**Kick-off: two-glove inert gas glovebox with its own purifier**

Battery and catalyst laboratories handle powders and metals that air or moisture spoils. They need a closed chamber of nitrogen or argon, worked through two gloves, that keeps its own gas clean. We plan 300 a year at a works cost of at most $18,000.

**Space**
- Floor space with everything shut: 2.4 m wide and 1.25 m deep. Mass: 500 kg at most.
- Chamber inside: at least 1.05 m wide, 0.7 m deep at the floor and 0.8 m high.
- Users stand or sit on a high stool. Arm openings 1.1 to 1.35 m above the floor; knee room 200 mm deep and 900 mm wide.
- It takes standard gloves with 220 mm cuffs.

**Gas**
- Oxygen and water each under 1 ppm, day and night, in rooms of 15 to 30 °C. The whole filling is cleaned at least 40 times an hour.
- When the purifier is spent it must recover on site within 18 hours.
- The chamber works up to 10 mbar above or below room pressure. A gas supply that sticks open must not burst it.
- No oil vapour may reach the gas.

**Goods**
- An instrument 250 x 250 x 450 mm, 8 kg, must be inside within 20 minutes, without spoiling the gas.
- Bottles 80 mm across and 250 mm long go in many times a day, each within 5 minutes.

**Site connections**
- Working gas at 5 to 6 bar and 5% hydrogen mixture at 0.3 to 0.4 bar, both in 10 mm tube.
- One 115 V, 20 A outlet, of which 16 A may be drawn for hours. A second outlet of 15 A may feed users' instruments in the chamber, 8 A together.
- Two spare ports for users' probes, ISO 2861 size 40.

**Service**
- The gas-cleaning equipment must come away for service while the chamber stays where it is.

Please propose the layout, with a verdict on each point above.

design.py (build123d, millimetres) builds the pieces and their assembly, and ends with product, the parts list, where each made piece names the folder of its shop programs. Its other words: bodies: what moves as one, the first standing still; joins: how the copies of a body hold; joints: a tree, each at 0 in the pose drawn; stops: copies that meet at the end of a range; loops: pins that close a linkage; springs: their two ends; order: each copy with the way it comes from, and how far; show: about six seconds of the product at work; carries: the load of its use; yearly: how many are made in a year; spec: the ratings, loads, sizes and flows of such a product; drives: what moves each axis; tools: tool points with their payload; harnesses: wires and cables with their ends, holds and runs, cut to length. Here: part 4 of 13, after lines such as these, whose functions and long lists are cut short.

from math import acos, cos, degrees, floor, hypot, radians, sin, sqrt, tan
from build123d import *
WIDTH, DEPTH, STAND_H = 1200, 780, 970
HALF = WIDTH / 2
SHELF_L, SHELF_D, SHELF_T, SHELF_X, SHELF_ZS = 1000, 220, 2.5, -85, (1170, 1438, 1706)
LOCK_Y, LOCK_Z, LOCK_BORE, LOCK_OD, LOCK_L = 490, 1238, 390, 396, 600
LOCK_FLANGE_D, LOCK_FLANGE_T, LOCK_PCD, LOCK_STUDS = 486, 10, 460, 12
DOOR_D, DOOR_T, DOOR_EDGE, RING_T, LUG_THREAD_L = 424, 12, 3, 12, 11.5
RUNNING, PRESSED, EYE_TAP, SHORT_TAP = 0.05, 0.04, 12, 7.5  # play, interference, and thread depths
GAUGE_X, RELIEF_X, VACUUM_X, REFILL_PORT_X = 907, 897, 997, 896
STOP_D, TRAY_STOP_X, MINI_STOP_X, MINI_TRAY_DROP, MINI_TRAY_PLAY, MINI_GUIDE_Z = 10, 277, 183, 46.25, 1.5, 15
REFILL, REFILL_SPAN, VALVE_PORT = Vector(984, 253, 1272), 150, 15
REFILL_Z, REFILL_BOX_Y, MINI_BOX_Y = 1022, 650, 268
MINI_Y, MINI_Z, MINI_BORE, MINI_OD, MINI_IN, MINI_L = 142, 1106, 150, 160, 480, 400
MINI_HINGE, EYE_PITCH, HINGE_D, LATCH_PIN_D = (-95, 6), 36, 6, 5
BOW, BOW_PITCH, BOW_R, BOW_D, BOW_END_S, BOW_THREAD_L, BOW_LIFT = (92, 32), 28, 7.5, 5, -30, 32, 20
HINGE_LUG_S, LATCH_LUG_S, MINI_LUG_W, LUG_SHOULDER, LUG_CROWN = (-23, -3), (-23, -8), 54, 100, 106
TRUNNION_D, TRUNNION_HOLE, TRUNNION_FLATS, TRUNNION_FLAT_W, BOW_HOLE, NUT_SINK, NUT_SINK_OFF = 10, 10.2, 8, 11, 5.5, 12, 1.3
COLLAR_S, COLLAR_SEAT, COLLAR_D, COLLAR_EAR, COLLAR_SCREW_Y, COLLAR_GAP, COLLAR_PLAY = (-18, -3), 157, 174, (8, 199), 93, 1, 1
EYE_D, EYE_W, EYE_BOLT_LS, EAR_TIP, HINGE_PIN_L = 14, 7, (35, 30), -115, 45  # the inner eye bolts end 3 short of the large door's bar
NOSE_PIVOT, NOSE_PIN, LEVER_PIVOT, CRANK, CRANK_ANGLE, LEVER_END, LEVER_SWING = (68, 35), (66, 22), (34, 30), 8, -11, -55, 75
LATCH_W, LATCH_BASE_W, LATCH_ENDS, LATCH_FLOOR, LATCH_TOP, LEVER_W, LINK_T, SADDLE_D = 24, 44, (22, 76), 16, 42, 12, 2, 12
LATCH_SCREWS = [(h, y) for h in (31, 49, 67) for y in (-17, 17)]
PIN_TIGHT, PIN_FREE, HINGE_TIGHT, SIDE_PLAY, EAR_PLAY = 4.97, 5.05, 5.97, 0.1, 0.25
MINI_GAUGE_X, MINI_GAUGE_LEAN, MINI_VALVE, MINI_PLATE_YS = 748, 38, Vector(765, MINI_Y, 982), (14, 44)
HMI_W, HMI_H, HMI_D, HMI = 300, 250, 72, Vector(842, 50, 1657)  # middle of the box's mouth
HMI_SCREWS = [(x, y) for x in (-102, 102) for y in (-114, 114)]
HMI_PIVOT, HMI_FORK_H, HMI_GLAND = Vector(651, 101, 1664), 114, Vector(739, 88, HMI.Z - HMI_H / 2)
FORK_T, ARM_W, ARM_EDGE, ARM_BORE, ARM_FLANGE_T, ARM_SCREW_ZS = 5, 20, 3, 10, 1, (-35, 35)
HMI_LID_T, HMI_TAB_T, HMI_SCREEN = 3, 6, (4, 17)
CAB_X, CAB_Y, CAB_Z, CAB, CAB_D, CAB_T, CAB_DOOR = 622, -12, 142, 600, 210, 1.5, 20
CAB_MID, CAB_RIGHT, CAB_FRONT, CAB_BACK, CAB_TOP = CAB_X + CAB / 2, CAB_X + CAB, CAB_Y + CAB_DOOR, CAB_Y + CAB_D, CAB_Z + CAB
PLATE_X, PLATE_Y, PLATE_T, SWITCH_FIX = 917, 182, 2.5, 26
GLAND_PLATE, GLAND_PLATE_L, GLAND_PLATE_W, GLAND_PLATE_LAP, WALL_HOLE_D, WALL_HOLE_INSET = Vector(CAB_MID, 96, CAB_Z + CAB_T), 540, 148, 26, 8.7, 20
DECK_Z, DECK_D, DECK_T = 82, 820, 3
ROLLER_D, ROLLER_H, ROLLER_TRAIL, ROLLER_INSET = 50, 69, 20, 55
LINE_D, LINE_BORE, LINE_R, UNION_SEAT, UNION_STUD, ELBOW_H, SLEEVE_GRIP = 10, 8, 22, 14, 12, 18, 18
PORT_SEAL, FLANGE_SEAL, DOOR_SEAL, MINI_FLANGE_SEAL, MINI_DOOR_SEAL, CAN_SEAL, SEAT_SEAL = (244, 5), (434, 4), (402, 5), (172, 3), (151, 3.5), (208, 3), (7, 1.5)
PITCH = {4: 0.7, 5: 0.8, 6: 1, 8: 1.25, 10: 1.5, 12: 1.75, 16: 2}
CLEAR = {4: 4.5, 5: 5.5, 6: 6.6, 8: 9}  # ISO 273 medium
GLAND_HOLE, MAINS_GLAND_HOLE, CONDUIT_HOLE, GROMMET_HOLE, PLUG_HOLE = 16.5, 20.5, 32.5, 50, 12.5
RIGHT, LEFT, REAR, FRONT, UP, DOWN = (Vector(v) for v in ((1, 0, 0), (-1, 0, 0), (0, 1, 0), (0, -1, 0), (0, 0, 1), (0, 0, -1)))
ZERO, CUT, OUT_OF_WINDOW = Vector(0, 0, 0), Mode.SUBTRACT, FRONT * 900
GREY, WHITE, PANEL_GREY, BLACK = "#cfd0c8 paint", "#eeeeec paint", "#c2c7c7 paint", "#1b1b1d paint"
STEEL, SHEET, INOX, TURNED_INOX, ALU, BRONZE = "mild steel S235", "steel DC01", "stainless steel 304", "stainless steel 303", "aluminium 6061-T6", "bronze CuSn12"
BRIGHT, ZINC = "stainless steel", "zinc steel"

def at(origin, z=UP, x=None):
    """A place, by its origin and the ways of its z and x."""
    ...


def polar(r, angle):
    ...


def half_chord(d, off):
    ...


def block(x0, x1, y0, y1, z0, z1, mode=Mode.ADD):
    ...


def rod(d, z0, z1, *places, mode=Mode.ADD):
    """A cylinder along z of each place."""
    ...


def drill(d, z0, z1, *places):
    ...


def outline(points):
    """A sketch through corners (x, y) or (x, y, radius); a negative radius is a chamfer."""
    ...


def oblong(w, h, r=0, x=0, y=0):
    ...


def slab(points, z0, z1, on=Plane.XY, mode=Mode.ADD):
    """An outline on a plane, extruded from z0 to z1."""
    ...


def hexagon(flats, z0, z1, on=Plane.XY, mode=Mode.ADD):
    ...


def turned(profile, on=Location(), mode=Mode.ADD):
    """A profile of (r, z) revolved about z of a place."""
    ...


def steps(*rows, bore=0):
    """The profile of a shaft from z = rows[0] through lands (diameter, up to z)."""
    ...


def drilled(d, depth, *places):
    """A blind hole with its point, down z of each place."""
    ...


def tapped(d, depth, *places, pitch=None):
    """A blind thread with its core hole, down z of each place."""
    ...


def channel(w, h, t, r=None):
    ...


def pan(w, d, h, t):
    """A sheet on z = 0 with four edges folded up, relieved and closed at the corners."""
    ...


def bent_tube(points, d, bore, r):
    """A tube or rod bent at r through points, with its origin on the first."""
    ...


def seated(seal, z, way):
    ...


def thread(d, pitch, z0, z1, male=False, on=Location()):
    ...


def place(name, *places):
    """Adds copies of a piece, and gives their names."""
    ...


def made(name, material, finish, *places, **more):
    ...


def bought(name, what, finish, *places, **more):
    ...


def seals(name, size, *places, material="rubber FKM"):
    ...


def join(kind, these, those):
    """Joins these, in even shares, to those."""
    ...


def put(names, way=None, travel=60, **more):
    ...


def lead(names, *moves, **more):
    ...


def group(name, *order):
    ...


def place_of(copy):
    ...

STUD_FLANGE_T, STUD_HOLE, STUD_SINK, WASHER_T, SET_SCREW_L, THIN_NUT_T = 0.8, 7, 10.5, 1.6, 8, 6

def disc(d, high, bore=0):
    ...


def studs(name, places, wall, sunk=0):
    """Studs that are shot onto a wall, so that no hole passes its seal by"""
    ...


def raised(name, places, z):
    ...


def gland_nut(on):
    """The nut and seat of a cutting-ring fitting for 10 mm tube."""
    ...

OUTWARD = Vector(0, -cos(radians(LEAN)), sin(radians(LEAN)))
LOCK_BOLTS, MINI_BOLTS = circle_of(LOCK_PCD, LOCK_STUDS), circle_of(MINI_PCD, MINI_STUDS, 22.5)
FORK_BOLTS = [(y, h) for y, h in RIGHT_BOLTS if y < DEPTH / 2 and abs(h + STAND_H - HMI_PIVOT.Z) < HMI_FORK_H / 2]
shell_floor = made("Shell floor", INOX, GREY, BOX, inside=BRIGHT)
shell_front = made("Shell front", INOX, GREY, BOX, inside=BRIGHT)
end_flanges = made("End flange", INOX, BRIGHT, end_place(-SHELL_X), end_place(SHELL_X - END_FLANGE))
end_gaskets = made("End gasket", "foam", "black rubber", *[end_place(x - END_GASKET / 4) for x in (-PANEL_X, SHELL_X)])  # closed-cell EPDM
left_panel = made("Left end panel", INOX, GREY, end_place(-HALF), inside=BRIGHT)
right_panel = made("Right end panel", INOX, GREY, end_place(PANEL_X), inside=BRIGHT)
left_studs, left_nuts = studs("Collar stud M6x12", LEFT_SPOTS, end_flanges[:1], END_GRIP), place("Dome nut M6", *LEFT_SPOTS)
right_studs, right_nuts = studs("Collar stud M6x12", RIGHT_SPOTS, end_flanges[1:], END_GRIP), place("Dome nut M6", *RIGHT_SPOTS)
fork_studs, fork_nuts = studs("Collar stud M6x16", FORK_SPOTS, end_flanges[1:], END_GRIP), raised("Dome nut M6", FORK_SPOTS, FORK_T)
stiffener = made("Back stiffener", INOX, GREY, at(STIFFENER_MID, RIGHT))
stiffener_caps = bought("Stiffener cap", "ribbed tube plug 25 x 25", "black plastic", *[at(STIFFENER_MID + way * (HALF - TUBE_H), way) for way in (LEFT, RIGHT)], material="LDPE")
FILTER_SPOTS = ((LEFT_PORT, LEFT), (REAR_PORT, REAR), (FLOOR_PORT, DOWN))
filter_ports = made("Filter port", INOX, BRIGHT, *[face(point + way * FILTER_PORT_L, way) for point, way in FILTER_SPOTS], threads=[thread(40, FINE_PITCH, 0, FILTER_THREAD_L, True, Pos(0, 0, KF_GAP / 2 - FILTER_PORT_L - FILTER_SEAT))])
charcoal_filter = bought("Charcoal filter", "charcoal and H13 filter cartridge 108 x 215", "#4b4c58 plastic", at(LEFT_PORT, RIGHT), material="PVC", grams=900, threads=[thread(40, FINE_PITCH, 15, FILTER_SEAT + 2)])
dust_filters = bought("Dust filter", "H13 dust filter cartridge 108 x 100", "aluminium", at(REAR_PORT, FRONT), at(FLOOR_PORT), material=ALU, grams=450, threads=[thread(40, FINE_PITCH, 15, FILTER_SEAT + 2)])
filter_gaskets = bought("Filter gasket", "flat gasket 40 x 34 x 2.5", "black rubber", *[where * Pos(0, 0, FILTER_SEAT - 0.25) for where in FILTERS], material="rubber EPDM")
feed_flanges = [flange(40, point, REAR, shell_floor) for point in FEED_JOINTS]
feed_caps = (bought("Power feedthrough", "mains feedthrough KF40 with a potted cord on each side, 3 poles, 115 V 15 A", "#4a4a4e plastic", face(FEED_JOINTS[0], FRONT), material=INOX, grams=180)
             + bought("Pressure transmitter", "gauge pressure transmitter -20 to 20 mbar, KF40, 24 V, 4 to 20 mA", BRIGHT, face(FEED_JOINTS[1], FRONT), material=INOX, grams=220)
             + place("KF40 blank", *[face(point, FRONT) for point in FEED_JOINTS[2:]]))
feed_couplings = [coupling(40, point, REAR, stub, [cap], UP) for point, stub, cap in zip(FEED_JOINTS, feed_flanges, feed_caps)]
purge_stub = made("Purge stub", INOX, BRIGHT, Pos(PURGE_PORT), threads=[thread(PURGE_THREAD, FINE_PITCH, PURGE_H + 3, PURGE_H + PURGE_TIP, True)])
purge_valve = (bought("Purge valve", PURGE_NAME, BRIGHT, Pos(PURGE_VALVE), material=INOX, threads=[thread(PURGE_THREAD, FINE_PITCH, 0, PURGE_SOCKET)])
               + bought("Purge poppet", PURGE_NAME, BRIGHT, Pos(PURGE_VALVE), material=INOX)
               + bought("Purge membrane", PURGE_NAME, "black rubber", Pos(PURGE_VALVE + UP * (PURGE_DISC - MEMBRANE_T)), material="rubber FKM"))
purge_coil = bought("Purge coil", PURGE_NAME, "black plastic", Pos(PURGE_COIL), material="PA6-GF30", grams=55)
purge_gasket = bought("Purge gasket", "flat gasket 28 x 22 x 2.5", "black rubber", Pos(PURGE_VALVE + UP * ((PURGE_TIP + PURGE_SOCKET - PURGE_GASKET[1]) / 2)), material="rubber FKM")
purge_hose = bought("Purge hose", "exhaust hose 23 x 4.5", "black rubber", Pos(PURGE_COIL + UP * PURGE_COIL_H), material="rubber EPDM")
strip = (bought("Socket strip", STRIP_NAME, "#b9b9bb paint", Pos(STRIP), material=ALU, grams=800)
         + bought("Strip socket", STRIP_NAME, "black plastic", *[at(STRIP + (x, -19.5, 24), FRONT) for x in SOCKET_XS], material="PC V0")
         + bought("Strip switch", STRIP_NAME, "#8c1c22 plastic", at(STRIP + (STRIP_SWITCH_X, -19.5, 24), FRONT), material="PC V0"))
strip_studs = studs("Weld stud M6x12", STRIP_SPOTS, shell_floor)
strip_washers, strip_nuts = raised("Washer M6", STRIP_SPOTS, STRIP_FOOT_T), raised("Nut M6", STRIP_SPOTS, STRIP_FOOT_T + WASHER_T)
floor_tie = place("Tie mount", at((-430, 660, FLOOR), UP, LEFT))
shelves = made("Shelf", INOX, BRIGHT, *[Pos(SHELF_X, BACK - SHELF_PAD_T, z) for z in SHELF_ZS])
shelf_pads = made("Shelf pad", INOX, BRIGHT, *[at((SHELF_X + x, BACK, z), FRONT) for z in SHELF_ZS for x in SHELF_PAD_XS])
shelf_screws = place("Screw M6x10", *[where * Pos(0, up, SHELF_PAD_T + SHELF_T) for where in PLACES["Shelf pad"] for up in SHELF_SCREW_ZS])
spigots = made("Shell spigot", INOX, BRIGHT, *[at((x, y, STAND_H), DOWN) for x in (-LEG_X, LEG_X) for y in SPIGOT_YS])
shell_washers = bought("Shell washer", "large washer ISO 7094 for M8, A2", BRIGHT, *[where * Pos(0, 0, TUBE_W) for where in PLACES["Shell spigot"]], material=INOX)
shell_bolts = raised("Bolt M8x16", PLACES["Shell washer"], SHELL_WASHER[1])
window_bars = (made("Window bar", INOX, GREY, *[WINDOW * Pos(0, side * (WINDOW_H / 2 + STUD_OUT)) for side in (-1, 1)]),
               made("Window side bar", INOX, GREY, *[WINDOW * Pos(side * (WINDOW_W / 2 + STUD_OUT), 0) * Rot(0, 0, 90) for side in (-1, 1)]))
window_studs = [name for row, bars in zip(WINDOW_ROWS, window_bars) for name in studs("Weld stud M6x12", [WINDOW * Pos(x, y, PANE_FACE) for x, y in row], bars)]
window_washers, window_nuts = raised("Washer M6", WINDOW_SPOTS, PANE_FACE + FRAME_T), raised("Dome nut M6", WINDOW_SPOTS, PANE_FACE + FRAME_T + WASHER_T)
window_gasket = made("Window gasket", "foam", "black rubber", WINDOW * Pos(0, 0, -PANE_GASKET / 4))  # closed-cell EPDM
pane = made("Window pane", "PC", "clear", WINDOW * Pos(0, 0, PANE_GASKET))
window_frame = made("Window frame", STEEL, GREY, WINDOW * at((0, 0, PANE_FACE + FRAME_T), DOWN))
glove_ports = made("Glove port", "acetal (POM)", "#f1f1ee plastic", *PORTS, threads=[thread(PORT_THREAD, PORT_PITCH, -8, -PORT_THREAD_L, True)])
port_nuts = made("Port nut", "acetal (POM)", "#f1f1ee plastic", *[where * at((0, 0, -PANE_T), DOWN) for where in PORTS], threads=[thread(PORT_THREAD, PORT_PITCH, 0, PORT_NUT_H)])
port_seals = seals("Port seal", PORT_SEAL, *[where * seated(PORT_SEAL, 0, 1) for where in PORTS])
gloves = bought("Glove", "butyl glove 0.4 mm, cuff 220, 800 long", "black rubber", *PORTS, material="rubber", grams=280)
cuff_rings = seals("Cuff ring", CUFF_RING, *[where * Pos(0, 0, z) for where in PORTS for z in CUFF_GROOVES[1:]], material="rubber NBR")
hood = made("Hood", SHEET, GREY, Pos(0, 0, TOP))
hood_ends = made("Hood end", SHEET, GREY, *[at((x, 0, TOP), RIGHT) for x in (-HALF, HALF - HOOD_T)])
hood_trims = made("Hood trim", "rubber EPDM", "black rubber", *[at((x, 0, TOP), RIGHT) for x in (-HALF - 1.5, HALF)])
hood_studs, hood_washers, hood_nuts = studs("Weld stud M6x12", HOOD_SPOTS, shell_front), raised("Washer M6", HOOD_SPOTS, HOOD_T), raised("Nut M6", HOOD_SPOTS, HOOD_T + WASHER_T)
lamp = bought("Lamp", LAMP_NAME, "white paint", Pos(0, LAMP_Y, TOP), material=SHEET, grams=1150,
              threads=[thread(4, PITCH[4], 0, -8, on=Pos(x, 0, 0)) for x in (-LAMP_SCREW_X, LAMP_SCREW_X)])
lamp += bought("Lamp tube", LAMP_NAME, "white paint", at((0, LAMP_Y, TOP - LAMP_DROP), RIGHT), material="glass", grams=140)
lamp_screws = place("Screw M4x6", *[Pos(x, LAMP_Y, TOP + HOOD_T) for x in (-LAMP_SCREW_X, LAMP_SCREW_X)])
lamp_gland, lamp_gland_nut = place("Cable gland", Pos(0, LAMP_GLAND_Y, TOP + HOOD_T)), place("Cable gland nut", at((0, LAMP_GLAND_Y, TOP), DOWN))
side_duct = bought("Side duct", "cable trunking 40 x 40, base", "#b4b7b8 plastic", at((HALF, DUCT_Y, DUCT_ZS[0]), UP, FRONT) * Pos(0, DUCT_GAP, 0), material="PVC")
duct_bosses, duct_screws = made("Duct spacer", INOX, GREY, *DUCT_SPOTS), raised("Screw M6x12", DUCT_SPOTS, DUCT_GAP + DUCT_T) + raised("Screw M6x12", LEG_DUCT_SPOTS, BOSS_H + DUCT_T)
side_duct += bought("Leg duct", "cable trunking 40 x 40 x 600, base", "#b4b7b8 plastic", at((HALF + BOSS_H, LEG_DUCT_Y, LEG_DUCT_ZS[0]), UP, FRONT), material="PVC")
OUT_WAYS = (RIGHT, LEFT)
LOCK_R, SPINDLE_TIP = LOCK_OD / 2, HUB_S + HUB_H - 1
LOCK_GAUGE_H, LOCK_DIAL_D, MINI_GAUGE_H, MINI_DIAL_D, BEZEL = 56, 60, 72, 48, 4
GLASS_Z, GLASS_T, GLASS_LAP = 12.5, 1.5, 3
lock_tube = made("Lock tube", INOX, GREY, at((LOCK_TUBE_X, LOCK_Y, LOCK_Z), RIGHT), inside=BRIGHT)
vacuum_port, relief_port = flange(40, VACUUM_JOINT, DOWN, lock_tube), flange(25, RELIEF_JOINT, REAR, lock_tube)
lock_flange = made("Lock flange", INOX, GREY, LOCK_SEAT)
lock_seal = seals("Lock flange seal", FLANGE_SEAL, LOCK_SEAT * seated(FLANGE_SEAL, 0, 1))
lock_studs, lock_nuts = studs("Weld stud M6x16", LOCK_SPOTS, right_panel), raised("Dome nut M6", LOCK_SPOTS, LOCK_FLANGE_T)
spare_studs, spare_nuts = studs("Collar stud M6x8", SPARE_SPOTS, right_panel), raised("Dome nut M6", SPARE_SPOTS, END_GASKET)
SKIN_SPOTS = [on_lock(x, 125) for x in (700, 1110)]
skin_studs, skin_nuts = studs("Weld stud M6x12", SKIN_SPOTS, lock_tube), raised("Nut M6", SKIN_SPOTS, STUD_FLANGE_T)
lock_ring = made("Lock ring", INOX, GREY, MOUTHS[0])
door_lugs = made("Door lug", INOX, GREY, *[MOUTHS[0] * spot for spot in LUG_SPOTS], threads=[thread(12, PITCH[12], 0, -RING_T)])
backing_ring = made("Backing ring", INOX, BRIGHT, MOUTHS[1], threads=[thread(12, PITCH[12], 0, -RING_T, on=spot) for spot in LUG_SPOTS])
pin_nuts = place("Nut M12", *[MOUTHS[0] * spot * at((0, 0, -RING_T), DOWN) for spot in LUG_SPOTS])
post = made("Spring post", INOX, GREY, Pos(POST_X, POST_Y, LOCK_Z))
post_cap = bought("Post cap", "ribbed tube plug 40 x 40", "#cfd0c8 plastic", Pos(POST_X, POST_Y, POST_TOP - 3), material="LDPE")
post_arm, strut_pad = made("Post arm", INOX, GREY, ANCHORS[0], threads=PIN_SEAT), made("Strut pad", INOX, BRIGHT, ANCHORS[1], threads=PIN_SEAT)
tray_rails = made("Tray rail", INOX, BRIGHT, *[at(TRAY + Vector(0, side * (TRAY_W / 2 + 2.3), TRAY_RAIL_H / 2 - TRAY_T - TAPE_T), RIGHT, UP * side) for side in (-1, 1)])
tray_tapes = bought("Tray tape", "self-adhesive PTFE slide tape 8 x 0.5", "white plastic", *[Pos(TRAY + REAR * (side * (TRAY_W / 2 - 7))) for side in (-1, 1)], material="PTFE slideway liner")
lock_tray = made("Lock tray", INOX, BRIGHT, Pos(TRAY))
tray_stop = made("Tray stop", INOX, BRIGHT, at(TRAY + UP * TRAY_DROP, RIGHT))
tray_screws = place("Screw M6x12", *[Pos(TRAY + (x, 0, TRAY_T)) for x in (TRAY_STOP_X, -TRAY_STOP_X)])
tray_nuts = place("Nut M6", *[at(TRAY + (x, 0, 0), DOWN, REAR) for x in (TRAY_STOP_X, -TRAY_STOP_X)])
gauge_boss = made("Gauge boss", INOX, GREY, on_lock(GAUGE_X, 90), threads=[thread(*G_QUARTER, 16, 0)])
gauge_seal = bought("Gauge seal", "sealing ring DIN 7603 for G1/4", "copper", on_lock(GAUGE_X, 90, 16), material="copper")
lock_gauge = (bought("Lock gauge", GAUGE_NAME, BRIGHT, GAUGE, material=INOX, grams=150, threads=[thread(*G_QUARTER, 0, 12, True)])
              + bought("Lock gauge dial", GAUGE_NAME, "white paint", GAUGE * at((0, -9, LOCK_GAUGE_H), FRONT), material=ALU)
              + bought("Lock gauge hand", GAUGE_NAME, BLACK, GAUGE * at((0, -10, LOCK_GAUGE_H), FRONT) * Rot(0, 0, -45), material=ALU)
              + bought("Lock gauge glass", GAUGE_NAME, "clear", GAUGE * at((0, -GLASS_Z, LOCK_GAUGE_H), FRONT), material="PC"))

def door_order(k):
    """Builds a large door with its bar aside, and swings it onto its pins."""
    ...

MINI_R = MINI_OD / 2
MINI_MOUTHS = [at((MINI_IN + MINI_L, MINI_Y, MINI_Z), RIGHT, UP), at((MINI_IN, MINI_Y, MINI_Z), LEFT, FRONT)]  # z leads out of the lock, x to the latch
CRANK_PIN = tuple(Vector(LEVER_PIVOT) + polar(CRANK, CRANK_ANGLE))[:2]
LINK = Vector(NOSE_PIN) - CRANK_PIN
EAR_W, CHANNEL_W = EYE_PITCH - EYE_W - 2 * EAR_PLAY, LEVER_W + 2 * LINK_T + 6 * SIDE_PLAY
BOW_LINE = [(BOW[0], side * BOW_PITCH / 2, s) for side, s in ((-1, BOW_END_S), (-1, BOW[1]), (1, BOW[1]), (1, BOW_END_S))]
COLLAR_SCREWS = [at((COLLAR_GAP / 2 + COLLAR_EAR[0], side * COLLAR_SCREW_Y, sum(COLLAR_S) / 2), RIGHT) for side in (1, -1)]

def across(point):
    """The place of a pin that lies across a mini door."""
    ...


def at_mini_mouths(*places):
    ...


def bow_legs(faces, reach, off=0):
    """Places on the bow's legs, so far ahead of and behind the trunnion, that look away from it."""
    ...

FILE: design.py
def make_bow_trunnion():
    """Each leg of the bow is clamped on its flats between two nuts, which set the latch's pull."""
    with BuildPart() as part:
        rod(TRUNNION_D, -MINI_LUG_W / 2, MINI_LUG_W / 2, at(ZERO, REAR))
        with Locations(*[(0, side * BOW_PITCH / 2, way * TRUNNION_FLATS) for side in (-1, 1) for way in (-1, 1)]):
            Box(TRUNNION_D, TRUNNION_FLAT_W, TRUNNION_FLATS, mode=CUT)
        drill(BOW_HOLE, -TRUNNION_D, TRUNNION_D, (0, -BOW_PITCH / 2), (0, BOW_PITCH / 2))
    return part.part


def make_latch_block():
    """Two thin cheeks on a flat foot."""
    low, high = LATCH_ENDS
    with BuildPart() as part:
        slab([(low, DOOR_T), (high, DOOR_T), (high, LATCH_TOP, 7), (low, LATCH_TOP - 4, 11)], -LATCH_W / 2, LATCH_W / 2, Plane.XZ)
        block(low, high, -CHANNEL_W / 2, CHANNEL_W / 2, LATCH_FLOOR, LATCH_TOP, CUT)
        block(low, high, -LATCH_BASE_W / 2, LATCH_BASE_W / 2, DOOR_T, LATCH_FLOOR)
        drill(PIN_TIGHT, -LATCH_W, LATCH_W, across(NOSE_PIVOT), across(LEVER_PIVOT))
        drill(CLEAR[4], DOOR_T, LATCH_FLOOR, *LATCH_SCREWS)
    return part.part


def make_latch_nose():
    """The bow lies in its saddle. Raising the lever slackens the bow, which is then lifted off."""
    seat, tip, back = BOW[1] - BOW_D / 2, BOW[0] + 6, NOSE_PIN[0] - 5
    with BuildPart() as part:
        slab([(back, LATCH_FLOOR + 1, 5), (back + 9, LATCH_FLOOR + 1, 4), (BOW[0] - 11, seat - 5, 6), (tip, seat - 4, 2), (tip, seat + 1.5, 1.5), (BOW[0] - 3, seat + 1.5),
              (LATCH_ENDS[1], LATCH_TOP - 1, 8), (back, LATCH_TOP - 1, 6)], -LEVER_W / 2, LEVER_W / 2, Plane.XZ)
        drill(SADDLE_D, -LEVER_W, LEVER_W, across((BOW[0], seat + SADDLE_D / 2)))
        drill(PIN_FREE, -LEVER_W, LEVER_W, across(NOSE_PIVOT), across(NOSE_PIN))
    return part.part


def make_latch_lever():
    """Shut, its heel lies on the block's floor with the toggle 3 degrees past centre; open, its spur does."""
    (h, s), drop = LEVER_PIVOT, LATCH_FLOOR - LEVER_PIVOT[1]
    spur = Vector(CRANK, drop).rotate(Axis.Z, LEVER_SWING) + LEVER_PIVOT
    with BuildPart() as part:
        slab([(h - 4, LATCH_FLOOR, 3), (h + 11, s - 6, 4), (spur.X, spur.Y), (h + 10, s + 9, 5), (LEVER_END, s + 7, 3), (LEVER_END, s, 3), (h - 26, s - 2, 12), (LATCH_ENDS[0], LATCH_FLOOR)],
             -LEVER_W / 2, LEVER_W / 2, Plane.XZ)
        drill(PIN_FREE, -LEVER_W, LEVER_W, across(LEVER_PIVOT), across(CRANK_PIN))
    return part.part


def make_latch_link():
    with BuildPart() as part:
        with BuildSketch(), Locations((LINK.length / 2, 0)):
            SlotCenterToCenter(LINK.length, 2 * LATCH_PIN_D)
        extrude(amount=LINK_T / 2, both=True)
        drill(PIN_TIGHT, -LINK_T, LINK_T, (0, 0), (LINK.length, 0))
    return part.part


def make_mini_hinge_pin():
    return disc(HINGE_D, HINGE_PIN_L)


def make_latch_pin():
    return disc(LATCH_PIN_D, LATCH_W)


def make_link_pin():
    return disc(LATCH_PIN_D, LEVER_W + 2 * LINK_T)


def dowels(name, length, *points, d=LATCH_PIN_D):
    return bought(name, f"ISO2338 {d}x{length}", BRIGHT, *at_mini_mouths(*[across(point) * Pos(0, 0, -length / 2) for point in points]))


def make_mini_tray():
    with BuildPart() as part:
        pan(387, 120, 14, 1)
        drill(CLEAR[6], 0, 1, (-MINI_STOP_X, 0), (MINI_STOP_X, 0))
    return part.part


def make_mini_tray_guide():
    with BuildPart() as part:
        slab(oblong(MINI_L - 40, 10), 0, 3)
    return part.part


def make_mini_tray_stop():
    return disc(STOP_D, half_chord(MINI_BORE, STOP_D / 2) - MINI_TRAY_DROP - MINI_TRAY_PLAY)


def valve_plate(ahead):
    """A plate that hangs from the tube, so far ahead of the valve's middle."""
    top = MINI_Z - MINI_VALVE.Z - half_chord(MINI_OD, ahead)
    slab([(-24, top), (-24, -20, 5), (24, -20, 5), (24, top)], 0, 3)


def make_mini_valve_bracket():
    with BuildPart() as part:
        valve_plate(MINI_PLATE_YS[0])
        slab(oblong(19, 40, 9, 0, -10.5), 0, 3, mode=CUT)
    return part.part


def make_mini_stem_bearing():
    with BuildPart() as part:
        valve_plate(MINI_PLATE_YS[1])
        drill(MINI_STEM_D + 0.5, 0, 3)
    return part.part


def ball_valve_body():
    """Body of a ball valve whose stem points to -y and whose ports lie along x."""
    slab(oblong(56, 28, 3), -14, 14, Plane.XZ)
    rod(18, 14, 26, at(ZERO, FRONT))


def ball_valve_room(reach):
    Sphere(9.05, mode=CUT)
    drill(8.1, 0, 26, at(ZERO, FRONT))
    drill(LINE_BORE - 1, -reach, reach, at(ZERO, RIGHT))


MINI_ELBOW = at(RIGHT * 60, Vector(0, *polar(1, -40)))


def make_mini_valve():
    with BuildPart() as part:
        ball_valve_body()
        rod(LINE_D, 0, MINI_Z - MINI_R - UNION_SEAT - MINI_VALVE.Z)
        rod(13, 0, MINI_ELBOW.position.X, at(ZERO, RIGHT))
        hexagon(19, 32, 46, at(ZERO, RIGHT))
        slab(oblong(18, 18), -9, UNION_SEAT, MINI_ELBOW)
        for mouth in (at(LEFT * VALVE_PORT, LEFT), MINI_ELBOW):
            gland_nut(mouth)
        block(-9, 9, -9, 23, -9, 17.5)
        ball_valve_room(30)
        drill(LINE_BORE - 1, 10.5, 40)
        drill(6, 0, 19, at(UP * 13.5, REAR), at(ZERO, REAR))  # the lock's port enters the ball from behind
        drill(LINE_BORE - 1, -4, 16.8, (0, 16))
        drill(LINE_BORE - 1, 0, MINI_ELBOW.position.X, at(ZERO, RIGHT))
        drill(LINE_BORE, -5, UNION_SEAT, MINI_ELBOW)
    return part.part


def make_mini_valve_ball():
    """Its right-angled bore joins the lock to the box on the left or to the pump on the right; midway all three are shut."""
    with BuildPart() as part:
        Sphere(9)
        rod(8, 0, 42, at(ZERO, FRONT))
        block(3, 5, -42, -29, -4, 4, CUT)
        drill(6.5, -3.5, 10, at(ZERO, REAR))
        drill(6, -10, 0)
    return part.part


MINI_STEM_L, MINI_STEM_D, MINI_STEM_START, MINI_STEM_SOCKET, MINI_STEM_SCREW_Z, T_BAR_D, T_BAR_HOLE = 181, 14, 28, (8, 15), 7, 14, 8


def make_mini_valve_stem():
    shoulder, tip, r = MINI_STEM_L - T_BAR_D / 2, MINI_STEM_L + 5, (T_BAR_HOLE + PRESSED) / 2
    with BuildPart() as part:
        turned([(0, 0), (MINI_STEM_D / 2, 0), (MINI_STEM_D / 2, shoulder, -1), (r, shoulder), (r, tip, -0.5), (0, tip)])
        drilled(*MINI_STEM_SOCKET, at(ZERO, DOWN))
        drill(5, 0, MINI_STEM_D, at((0, 0, MINI_STEM_SCREW_Z), RIGHT))
    return part.part


def make_mini_valve_bar():
    with BuildPart() as part:
        rod(T_BAR_D, -38, 38)
        chamfer(part.edges().filter_by(GeomType.CIRCLE), 1)
        drill(T_BAR_HOLE, -T_BAR_D, T_BAR_D, at(ZERO, RIGHT))
    return part.part


def make_refill_valve():
    with BuildPart() as part:
        ball_valve_body()
        rod(13, -REFILL_SPAN / 2, REFILL_SPAN / 2, at(ZERO, RIGHT))
        for way in (LEFT, RIGHT):
            corner = way * (REFILL_SPAN / 2)
            hexagon(19, 30, 44, at(ZERO, way))
            hexagon(19, 48, 62, at(ZERO, way))
            block(corner.X - 9, corner.X + 9, -9, 9, -UNION_SEAT, 9)
            gland_nut(at(corner, DOWN))
            drill(LINE_BORE, -UNION_SEAT, 5, corner)
        ball_valve_room(REFILL_SPAN / 2)
    return part.part


def valve_handle(bore_way):
    with BuildPart() as part:
        Sphere(9)
        rod(8, 0, 30, at(ZERO, FRONT))
        slab([(0, -27, 2), (13, -8, 6), (9, 30, 3), (-9, 30, 3), (-13, -8, 6)], 27, 45, Plane(ZERO, REAR.cross(bore_way), FRONT))
        drill(6, -10, 10, at(ZERO, bore_way))
    return part.part


def make_refill_handle():
    return valve_handle(UP)


MINI_GAUGE_FOOT = Vector(MINI_GAUGE_X, MINI_Y - MINI_R - ELBOW_H, MINI_Z)
MINI_GAUGE_WAY = Vector(0, *polar(1, 90 - MINI_GAUGE_LEAN))
GAUGE_LINE = [MINI_GAUGE_FOOT + UP * UNION_SEAT, MINI_GAUGE_FOOT + UP * 40, MINI_GAUGE_FOOT + UP * 40 + MINI_GAUGE_WAY * 68]
WALL_LINE_X = HALF + ELBOW_H
LOCK_LINE = [REFILL + (REFILL_SPAN / 2, 0, -UNION_SEAT), REFILL + (REFILL_SPAN / 2, 0, -67), REFILL + (16, 0, -137),
             (REFILL_PORT_X, 385, REFILL_Z), (REFILL_PORT_X, LOCK_Y - UNION_SEAT, REFILL_Z)]
BOX_LINE = [REFILL + (-REFILL_SPAN / 2, 0, -UNION_SEAT), REFILL + (-REFILL_SPAN / 2, 0, -67), REFILL + (-134, 0, -137),
            (746, 385, REFILL_Z), (WALL_LINE_X, 570, REFILL_Z), (WALL_LINE_X, REFILL_BOX_Y - UNION_SEAT, REFILL_Z)]
MINI_LINE = [MINI_VALVE + LEFT * (VALVE_PORT + UNION_SEAT), MINI_VALVE + LEFT * 115, (WALL_LINE_X, MINI_BOX_Y, 966), (WALL_LINE_X, MINI_BOX_Y, REFILL_Z - UNION_SEAT)]


def line_tube(points):
    return bent_tube(points, LINE_D, LINE_BORE, LINE_R)


def make_gauge_line():
    return line_tube(GAUGE_LINE)


def make_lock_refill_line():
    return line_tube(LOCK_LINE)


def make_box_refill_line():
    return line_tube(BOX_LINE)


def make_mini_refill_line():
    return line_tube(MINI_LINE)


MINI_SEAT = at((HALF, MINI_Y, MINI_Z), RIGHT)
mini_tube = made("Mini tube", INOX, WHITE, at((MINI_IN, MINI_Y, MINI_Z), RIGHT), inside=BRIGHT)
mini_flange = made("Mini flange", INOX, WHITE, MINI_SEAT)
mini_seal = seals("Mini flange seal", MINI_FLANGE_SEAL, MINI_SEAT * seated(MINI_FLANGE_SEAL, 0, 1))
MINI_SPOTS = [MINI_SEAT * Pos(x, y, 0) for x, y in MINI_BOLTS]
mini_studs, mini_nuts = studs("Weld stud M6x16", MINI_SPOTS, right_panel), raised("Dome nut M6", MINI_SPOTS, LOCK_FLANGE_T)
EYE_SPOTS = [Pos(MINI_HINGE[0], side * EYE_PITCH / 2, 0) for side in (-1, 1)]
COLLAR_THREAD = [thread(6, PITCH[6], -COLLAR_EAR[0], 0, on=COLLAR_SCREWS[1])]
HINGE_FACES, LATCH_FACES = (HINGE_LUG_S, COLLAR_S), (LATCH_LUG_S, COLLAR_S)
hinge_lugs = [made(name, INOX, finish, mouth * Rot(0, 0, 180), threads=[*more, *[thread(6, PITCH[6], *faces, on=Rot(0, 0, 180) * spot) for spot in EYE_SPOTS]])[0] for name, finish, mouth, faces, more in
              zip(("Mini hinge lug", "Mini hinge collar"), (WHITE, BRIGHT), MINI_MOUTHS, HINGE_FACES, ([], COLLAR_THREAD))]
latch_lugs = made("Mini latch lug", INOX, WHITE, MINI_MOUTHS[0]) + made("Mini latch collar", INOX, BRIGHT, MINI_MOUTHS[1], threads=COLLAR_THREAD)
collars = hinge_lugs[1:] + latch_lugs[1:]
collar_screws = place("Screw M6x16", *[place_of(collar) * COLLAR_SCREWS[0] for collar in collars])
eye_bolts = [copy for name, length, mouth in zip(("Eye bolt", "Short eye bolt"), EYE_BOLT_LS, MINI_MOUTHS) for copy in
             bought(name, f"eye bolt DIN 444 M6 x {length}, threaded to the eye, class 8.8", ZINC, *[mouth * spot * Pos(0, 0, MINI_HINGE[1]) for spot in EYE_SPOTS],
                    material="bolt steel 23MnB4", threads=[thread(6, PITCH[6], -EYE_D / 2, -length, True)])]
bows = made("Latch bow", INOX, BRIGHT, *at_mini_mouths(Pos(BOW_LINE[0])), threads=[thread(BOW_D, PITCH[BOW_D], 0, BOW_THREAD_L, True, Pos(0, y, 0)) for y in (0, BOW_PITCH)])
trunnions = made("Bow trunnion", TURNED_INOX, BRIGHT, *[mouth * Pos(BOW[0], 0, sum(faces) / 2) for mouth, faces in zip(MINI_MOUTHS, LATCH_FACES)])
lug_nuts = place("Nut M6", *[mouth * spot * at((0, 0, faces[0]), DOWN) for mouth, faces in zip(MINI_MOUTHS, HINGE_FACES) for spot in EYE_SPOTS])
bow_nuts = place("Nut M5", *[mouth * seat for mouth, faces in zip(MINI_MOUTHS, LATCH_FACES) for seat in bow_legs(faces, TRUNNION_FLATS / 2)])
mini_doors = made("Mini door", ALU, "#125ea8 anodised aluminium", *MINI_MOUTHS)
mini_door_seals = seals("Mini door seal", MINI_DOOR_SEAL, *at_mini_mouths(seated(MINI_DOOR_SEAL, 0, 1)))
latch_blocks, latch_levers = (made(name, ALU, "#1b1b1d anodised aluminium", *MINI_MOUTHS) for name in ("Latch block", "Latch lever"))
noses = made("Latch nose", "steel C45", "blackened steel", *MINI_MOUTHS)
mini_screws = place("Screw M4x10", *at_mini_mouths(*[Pos(x, y, LATCH_FLOOR) for x, y in LATCH_SCREWS]))
links = made("Latch link", INOX, BRIGHT, *at_mini_mouths(*[at((CRANK_PIN[0], side * ((LEVER_W + LINK_T) / 2 + SIDE_PLAY), CRANK_PIN[1]), REAR, (LINK.X, 0, LINK.Y)) for side in (-1, 1)]))
mini_hinge_pins = dowels("Mini hinge pin", HINGE_PIN_L, MINI_HINGE, d=HINGE_D)
latch_pins = dowels("Latch pin", LATCH_W, NOSE_PIVOT, LEVER_PIVOT)
link_pins = dowels("Link pin", LEVER_W + 2 * LINK_T, NOSE_PIN, CRANK_PIN)
MINI_TRAY = Vector(MINI_IN + MINI_L / 2, MINI_Y, MINI_Z - MINI_TRAY_DROP)
mini_tray = made("Mini tray", INOX, BRIGHT, Pos(MINI_TRAY))
mini_guides = made("Mini tray guide", INOX, BRIGHT, *[Pos(MINI_TRAY + (0, side * (half_chord(MINI_BORE, MINI_TRAY_DROP - MINI_GUIDE_Z) - 5), MINI_GUIDE_Z)) for side in (-1, 1)])
mini_stop = made("Mini tray stop", INOX, BRIGHT, at(MINI_TRAY + DOWN * MINI_TRAY_PLAY, DOWN))
tray_screws += place("Screw M6x12", *[Pos(MINI_TRAY + (x, 0, 1)) for x in (MINI_STOP_X, -MINI_STOP_X)])
tray_nuts += place("Nut M6", *[at(MINI_TRAY + (x, 0, 0), DOWN, REAR) for x in (MINI_STOP_X, -MINI_STOP_X)])
mini_bracket = [made(name, INOX, WHITE, at(MINI_VALVE + FRONT * y, FRONT))[0] for name, y in zip(("Mini valve bracket", "Mini stem bearing"), MINI_PLATE_YS)]
mini_union = place("Weld union", at((MINI_VALVE.X, MINI_Y, MINI_Z - MINI_R), DOWN))
MINI_VALVE_NAME, REFILL_NAME = "three-way ball valve with an elbow, 10 mm tube", "ball valve DN8 with two elbows, 10 mm tube"
mini_valve = bought("Mini valve", MINI_VALVE_NAME, BRIGHT, Pos(MINI_VALVE), material=INOX)
mini_ball = bought("Mini valve ball", MINI_VALVE_NAME, BRIGHT, Pos(MINI_VALVE), material=INOX)
mini_stem = made("Mini valve stem", TURNED_INOX, BRIGHT, at(MINI_VALVE + FRONT * MINI_STEM_START, FRONT))
mini_stem_screw = place("Set screw M5x8", at(MINI_VALVE + (3 + SET_SCREW_L, -MINI_STEM_START - MINI_STEM_SCREW_Z, 0), RIGHT))
mini_handle = made("Mini valve bar", TURNED_INOX, BRIGHT, at(MINI_VALVE + FRONT * (MINI_STEM_START + MINI_STEM_L), RIGHT))
refill_valve = bought("Refill valve", REFILL_NAME, BRIGHT, Pos(REFILL), material=INOX)
refill_handle = bought("Refill handle", REFILL_NAME, "#0f2f26 plastic", Pos(REFILL), material="PA6")
gauge_elbow = place("Weld elbow", at((MINI_GAUGE_X, MINI_Y - MINI_R, MINI_Z), FRONT, UP))
lock_elbow = place("Weld elbow", at((REFILL_PORT_X, LOCK_Y, LOCK_Z - LOCK_R), DOWN, FRONT))
wall_elbows = place("Weld elbow", at((HALF, REFILL_BOX_Y, REFILL_Z), RIGHT, FRONT), at((HALF, MINI_BOX_Y, REFILL_Z), RIGHT, DOWN))
gauge_line, lock_line, box_line, mini_line = (made(name, INOX, BRIGHT, Pos(points[0])) for name, points in
                                              (("Gauge line", GAUGE_LINE), ("Lock refill line", LOCK_LINE), ("Box refill line", BOX_LINE), ("Mini refill line", MINI_LINE)))
MINI_GAUGE, MINI_GAUGE_NAME = at(GAUGE_LINE[-1], MINI_GAUGE_WAY), "vacuum gauge 50, -1 to 0 bar, with tube adapter"
mini_gauge = (bought("Mini gauge", MINI_GAUGE_NAME, BRIGHT, MINI_GAUGE, material=INOX, grams=150)
              + bought("Mini gauge dial", MINI_GAUGE_NAME, "white paint", MINI_GAUGE * at((0, -9, MINI_GAUGE_H), FRONT), material=ALU)
              + bought("Mini gauge hand", MINI_GAUGE_NAME, BLACK, MINI_GAUGE * at((0, -10, MINI_GAUGE_H), FRONT) * Rot(0, 0, -45), material=ALU)
              + bought("Mini gauge glass", MINI_GAUGE_NAME, "clear", MINI_GAUGE * at((0, -GLASS_Z, MINI_GAUGE_H), FRONT), material="PC"))
join("clamp", collars, mini_tube)
join("snap", mini_door_seals, mini_doors)  # kept by the dovetail
join("weld", mini_flange + hinge_lugs[:1] + latch_lugs[:1] + mini_bracket + mini_union + gauge_elbow + mini_stop + mini_guides, mini_tube)
join("press", mini_gauge[1:2], mini_gauge[:1])  # parts of one bought unit
join("press", lock_gauge[2:3] + mini_gauge[2:3], lock_gauge[1:2] + mini_gauge[1:2])
join("weld", lock_elbow, lock_tube)
join("weld", wall_elbows, right_panel)
join("press", mini_hinge_pins, mini_doors)
join("press", latch_pins, latch_blocks)
join("press", link_pins, links[::2])
join("press", link_pins, links[1::2])
join("press", mini_handle, mini_stem)
join("crimp", gauge_elbow + mini_gauge[:1] + lock_elbow + refill_valve + wall_elbows[:1] + refill_valve + wall_elbows[1:] + mini_valve, gauge_line + lock_line + box_line + mini_line)
join("crimp", mini_union, mini_valve)


def mini_door_order(k):
    """Builds a mini door with its toggle aside, pins it between its eye bolts, and hangs the bow in its lug."""
    out, side, name = OUT_WAYS[k], (FRONT, UP)[k], ("outer mini door", "inner mini door")[k]
    one, two, four, six = (slice(n * k, n * k + n) for n in (1, 2, 4, 6))
    return [group(f"{name} toggle", put(latch_levers[one]), put(noses[one], out), put(links[two], out), put(link_pins[two], side)),
            group(name, put(mini_doors[one]), put(mini_door_seals[one], -out), *[put(names, out) for names in (latch_blocks[one], mini_screws[six], [f"@{name} toggle"])], put(latch_pins[two], side)),
            group(f"{name} bow", put(bows[one]), put(bow_nuts[four][:2], -out)),
            *[lead(names, out * 40, UP * 60, OUT_OF_WINDOW) for names in (eye_bolts[two], [f"@{name}"])], lead(mini_hinge_pins[one], side * 45, out * 60, UP * 60, OUT_OF_WINDOW),
            lead(trunnions[one], side * 130, OUT_OF_WINDOW), lead([f"@{name} bow"], out * 80, UP * 60, OUT_OF_WINDOW),
            lead(lug_nuts[two], -out * 15, side * 130, OUT_OF_WINDOW), lead(bow_nuts[four][2:], -out * 18, side * 130, OUT_OF_WINDOW)]


# ---------------------------------------------------------------- touch panel
ARM_H = HMI_FORK_H - 2 * (FORK_T + ARM_FLANGE_T)
HMI_BACK = at(HMI + REAR * HMI_D, FRONT)
HMI_FRONT = at(HMI, FRONT)


def make_panel_fork():
    reach = HMI_PIVOT.X - HALF
    with BuildPart() as part:
        slab(channel(HMI_FORK_H, reach + 12, FORK_T), -17, 17, Plane.YZ)
        drill(8.5, -HMI_FORK_H, HMI_FORK_H, at((0, 0, reach), REAR))
        drill(CLEAR[6], 0, FORK_T, *[(y - HMI_PIVOT.Y, h + STAND_H - HMI_PIVOT.Z) for y, h in FORK_BOLTS])
    return part.part


def make_panel_arm():
    reach, half = HMI.X - HMI_W / 2 - HMI_PIVOT.X, ARM_W / 2
    with BuildPart() as part:
        slab([(-half, -half, ARM_EDGE), (reach, -half), (reach, half), (-half, half, ARM_EDGE)], -ARM_H / 2, ARM_H / 2)
        drill(ARM_BORE, -ARM_H, ARM_H)
        tapped(6, 14, *[at((reach, 0, z), RIGHT) for z in ARM_SCREW_ZS])
    return part.part


def make_arm_bush():
    """The bolt draws the fork onto its flange, whose friction keeps the panel where it is set"""
    with BuildPart() as part:
        turned(steps(-9, (ARM_BORE + PRESSED, 0), (15, ARM_FLANGE_T), bore=8 + RUNNING))
    return part.part


def make_panel_box():
    back = HMI.Y + HMI_D
    with BuildPart() as part:
        pan(HMI_W, HMI_H, HMI_D, CAB_T)
        drill(CLEAR[6], 0, HMI_W, *[at((0, HMI_PIVOT.Z + z - HMI.Z, back - HMI_PIVOT.Y), LEFT) for z in ARM_SCREW_ZS])
        drill(CONDUIT_HOLE, 0, HMI_H, at((HMI_GLAND.X - HMI.X, 0, back - HMI_GLAND.Y), FRONT))
    return part.part


def make_panel_spine():
    """Spreads the arm's two bolts over the box's side"""
    with BuildPart() as part:
        slab(oblong(36, HMI_H - 8, 3), 0, HMI_TAB_T)
        drill(CLEAR[6], 0, HMI_TAB_T, *[(0, HMI_PIVOT.Z + z - HMI.Z) for z in ARM_SCREW_ZS])
    return part.part


def make_panel_tab():
    with BuildPart() as part:
        slab(oblong(24, HMI_H - 2 * CAB_T - 2 * HMI_SCREWS[1][1], 1), -HMI_TAB_T, 0)
        drill(6, -HMI_TAB_T, 0)
    return part.part


def make_panel_lid():
    with BuildPart() as part:
        slab(oblong(HMI_W, HMI_H, 3), 0, HMI_LID_T)
        slab(oblong(198, 142, 1, *HMI_SCREEN), 0, HMI_LID_T, mode=CUT)
        drill(CLEAR[6], 0, HMI_LID_T, *HMI_SCREWS)
    return part.part


def make_touch_panel():
    with BuildPart() as part:
        slab(oblong(212, 156, 3), 0, 5)
        slab(oblong(197.6, 141.6, 2), -44, 6)
        slab([(-99.8, -3), (-99.8, -6), (-98, -14), (98, -14), (99.8, -6), (99.8, -3)], -50, 50, Plane.XZ)  # clips
        loft([Pos(0, 0, 1) * outline(oblong(120, 92)), Pos(0, 0, 6) * outline(oblong(134, 106))], mode=CUT)
    return part.part


def make_touch_screen():
    with BuildPart() as part:
        slab(oblong(120, 92), 1, 1.5)
    return part.part


panel_fork = made("Panel fork", STEEL, BLACK, at((HALF, HMI_PIVOT.Y, HMI_PIVOT.Z), RIGHT))
panel_arm = made("Panel arm", ALU, "#1b1b1d anodised aluminium", Pos(HMI_PIVOT))
arm_bushes = bought("Arm bush", "flanged plain bush 8 x 10 x 10", "black plastic", *[at(HMI_PIVOT + way * (ARM_H / 2), way) for way in (UP, DOWN)], material="PA6-GF30")
panel_bolt, panel_nut = place("Bolt M8x130", Pos(HMI_PIVOT + UP * (HMI_FORK_H / 2))), place("Lock nut M8", at(HMI_PIVOT + DOWN * (HMI_FORK_H / 2), DOWN))
panel_box = made("Panel box", SHEET, PANEL_GREY, HMI_BACK)
SPINE = at((HMI.X - HMI_W / 2 + CAB_T, HMI_PIVOT.Y, HMI.Z), RIGHT)
panel_spine = made("Panel spine", STEEL, PANEL_GREY, SPINE)
arm_screws = place("Bolt M6x20", *[SPINE * Pos(0, HMI_PIVOT.Z + z - HMI.Z, HMI_TAB_T) for z in ARM_SCREW_ZS])
panel_tabs = made("Panel tab", STEEL, PANEL_GREY, *[HMI_FRONT * Pos(x, y, 0) for x, y in HMI_SCREWS])
panel_lid = made("Panel lid", "aluminium 5052-H32", PANEL_GREY, HMI_FRONT)
lid_screws = place("Screw M6x12", *[HMI_FRONT * Pos(x, y, HMI_LID_T) for x, y in HMI_SCREWS])
TOUCH_NAME = "touch panel 5.7 inch, 24 V 6 W, with mounting clips"
touch_panel = (bought("Touch panel", TOUCH_NAME, "#c4bdbb plastic", HMI_FRONT * Pos(*HMI_SCREEN, HMI_LID_T), material="PC-ABS V0", grams=700)
               + bought("Touch screen", TOUCH_NAME, "#131a4d plastic", HMI_FRONT * Pos(*HMI_SCREEN, HMI_LID_T), material="PC"))
panel_gland, panel_gland_nut = place("Conduit gland", at(HMI_GLAND, DOWN)), place("Conduit nut", Pos(HMI_GLAND + UP * CAB_T))
join("weld", panel_tabs + panel_spine, panel_box)
join("press", arm_bushes, panel_arm)

join("snap", touch_panel[:1], panel_lid)
join("glue", touch_panel[1:], touch_panel[:1])  # parts of one bought unit
PANEL_ORDER = [group("touch panel", put(panel_box), put(panel_tabs + panel_spine, FRONT, 80), put(panel_arm, LEFT), lead(arm_screws, RIGHT * 30, FRONT * 80),
                     put(arm_bushes[:1], UP, 20), put(arm_bushes[1:], DOWN, 20), put(panel_gland, DOWN), put(panel_gland_nut, UP, 20)),
               put(["@touch panel"], RIGHT), put(panel_bolt, UP, 135), put(panel_nut, DOWN, 20)]


CHAMBER_ORDER = [
    group("shell", put(shell_floor), put(strip_studs, UP), put(shell_front, UP), put(end_flanges[:1], LEFT), put(end_flanges[1:], RIGHT), put(stiffener + filter_ports[1:2] + sum(feed_flanges, []), REAR),
          put(filter_ports[2:] + spigots, DOWN), put(purge_stub + hood_studs, UP), put(shelf_pads, FRONT), put(left_studs, LEFT), put(right_studs + fork_studs, RIGHT),
          put(sum(window_bars, []), OUTWARD), put(window_studs, OUTWARD)),
    put(["@shell"], UP, 80), put(shell_washers, DOWN, 40), put(shell_bolts, DOWN, 40), put(stiffener_caps[:1], LEFT), put(stiffener_caps[1:], RIGHT),
    *[lead(names, FRONT * 14, (-SHELF_X, 0, 20), OUT_OF_WINDOW) for names in (shelves, shelf_screws)],
    *[lead(names, UP * 20, FRONT * 100, UP * 80, OUT_OF_WINDOW) for names in (strip, strip_washers, strip_nuts, floor_tie)],
    group("left end", put(left_panel), put(filter_ports[:1], LEFT)),
    group("mini lock", put(mini_tube), put(mini_flange + mini_stop + mini_guides, LEFT, MINI_L), put(hinge_lugs[:1] + mini_bracket + mini_union, DOWN), put(latch_lugs[:1], UP), put(gauge_elbow, FRONT)),
    group("right end", put(right_panel), put(backing_ring + strut_pad, LEFT), put(wall_elbows + duct_bosses + lock_studs + mini_studs + spare_studs, RIGHT), put(spare_nuts, RIGHT),
          put(mini_seal, RIGHT), put(["@mini lock"], RIGHT, 140), put(mini_nuts, RIGHT, 20),
          put(collars[:1], REAR, 90), put(collars[1:], FRONT, 90), put(collar_screws[:1], REAR), put(collar_screws[1:], FRONT)),
    put(end_gaskets[:1], LEFT), put(["@left end"], LEFT), put(left_nuts, LEFT),
    put(end_gaskets[1:], RIGHT), lead(["@right end"], RIGHT * 30, REAR * 25, RIGHT * 150), put(panel_fork, RIGHT), put(right_nuts + fork_nuts, RIGHT, 20),
    group("large lock", put(lock_tube), put(lock_ring, RIGHT), put(tray_rails + tray_stop, RIGHT, 600), put(lock_flange, LEFT), put(door_lugs, RIGHT), put(post + gauge_boss + skin_studs, UP),
          put(post_arm + relief_port, REAR), put(lock_elbow + vacuum_port, DOWN)),
    put(lock_seal, RIGHT), put(["@large lock"], RIGHT), *[put([name], RIGHT, 20) for name in lock_nuts], put(tray_tapes, RIGHT, 620), put(lock_tray, RIGHT, 620),
    put(gauge_seal, UP), put(post_cap + lock_gauge, UP), put(skin_nuts, Plane(SKIN_SPOTS[0]).z_dir),
    put(mini_tray, RIGHT, 450),
    *[lead(names[k::2], lift, out * 160, UP * 60, OUT_OF_WINDOW) for names, lift in ((tray_screws, UP * 32), (tray_nuts, DOWN * 11.2)) for k, out in enumerate(OUT_WAYS)],
    *door_order(0), lead(pin_nuts[:1], LEFT * 20, UP * 700), lead(pin_nuts[1:], LEFT * 20, DOWN * 80, RIGHT * 300), *door_order(1), *mini_door_order(0), *mini_door_order(1),
    group("refill", put(refill_valve + refill_handle), put(lock_line + box_line, DOWN, 20)), put(["@refill"], FRONT, 14),
    group("mini valve", put(mini_valve + mini_ball), put(mini_line, LEFT, 20)), put(["@mini valve"], DOWN, 40),
    group("mini handle", put(mini_stem), put(mini_handle, FRONT)), put(["@mini handle"], FRONT), lead(mini_stem_screw, RIGHT * 10, DOWN * 60),
    put(gauge_line, UP, 14), put(mini_gauge, MINI_GAUGE_WAY, 20),
    *[lead([name], -way * 60, UP * 100, OUT_OF_WINDOW) for name, (_, way) in zip(filter_gaskets, FILTER_SPOTS)],
    lead(dust_filters[:1], FRONT * 260, UP * 60, OUT_OF_WINDOW), lead(dust_filters[1:], UP * 18, (-80, -260, 0), UP * 250, OUT_OF_WINDOW), lead(charcoal_filter, RIGHT * 70, UP * 60, OUT_OF_WINDOW),
    *[step for (ring, clamp), cap in zip(feed_couplings, feed_caps) for step in (ring, put([cap], REAR), *clamp)],
    put(purge_gasket, UP), put(purge_valve + purge_coil, UP), put(purge_hose, UP), *[lead(names, RIGHT * 55, REAR * 200) for names in (side_duct, duct_screws)],
    group("window", put(pane), put(port_seals, OUTWARD), put(glove_ports, OUTWARD), put(port_nuts, -OUTWARD)),
    put(window_gasket, OUTWARD), put(["@window"], OUTWARD), put(window_frame, OUTWARD), put(window_washers, OUTWARD), put(window_nuts, OUTWARD),
    put(gloves, OUTWARD, 520), put(cuff_rings, OUTWARD, 100),
    group("hood", put(hood), put(hood_ends[:1], LEFT), put(hood_ends[1:], RIGHT), put(hood_trims[:1], LEFT), put(hood_trims[1:], RIGHT), put(lamp, REAR, 200),
          put(lamp_screws + lamp_gland, UP), put(lamp_gland_nut, DOWN, 20)),
    put(["@hood"], UP, 13), put(hood_washers, UP), put(hood_nuts, UP)]

# ---------------------------------------------------------------- trolley and cabinet
DECK = Vector(CAB_MID, CAB_Y + DECK_D / 2, DECK_Z)
ROLLER_SPOTS = [(x, y) for x in (CAB_X + ROLLER_INSET, CAB_RIGHT - ROLLER_INSET) for y in (CAB_Y + ROLLER_INSET, CAB_Y + DECK_D - ROLLER_INSET)]
ROLLER_PLACES = [Pos(spot) * Rot(0, 0, turn) for spot, turn in zip(ROLLER_SPOTS, (-90, 90, 0, 90))]  # their pedals look outward
# Column and blower are both unscrewed from above
COLUMN_PCD, BLOWER_EAR_R, BLOWER_EAR_W, BLOWER_EARS = 238, 140, 26, (45, 180, 290)
COLUMN_FEET, BLOWER_FEET = [polar(COLUMN_PCD / 2, angle) for angle in (0, 135, 225)], [polar(BLOWER_EAR_R, angle) for angle in BLOWER_EARS]
CAB_BOLTS = [(x, y) for x in (CAB_X + 20, CAB_RIGHT - 20) for y in (CAB_FRONT + 35, CAB_BACK - 45)]
PLATE_SPOTS = [(x, z) for x in (-262, 262) for z in (-268, 268)]
PLATE = at((PLATE_X, PLATE_Y, CAB_Z + CAB / 2), FRONT)
LIP, HINGE_LIP, HINGE_H, HINGE_PIN, DOOR_GAP = 12, 28, 30, 18, 4
RIM, RIM_ENDS = CAB_DOOR - CAB_T - DOOR_GAP, (LIP - 2 * CAB_T, CAB - HINGE_LIP + 2 * CAB_T)
BODY_D = CAB_D - CAB_DOOR
WALL_HOLES = [spot[:2] for spot in oblong(CAB - 2 * WALL_HOLE_INSET, CAB - 2 * WALL_HOLE_INSET, 0, CAB / 2, CAB / 2)]
GLAND_PLATE_SCREWS = [(x, side * (GLAND_PLATE_W / 2 - 18)) for side in (-1, 1) for x in (-106, 0, 106)] + [(side * (GLAND_PLATE_L / 2 - 10), 0) for side in (-1, 1)]
ENTRY_Z, TAPPING_CORE = GLAND_PLATE.Z, 3.3
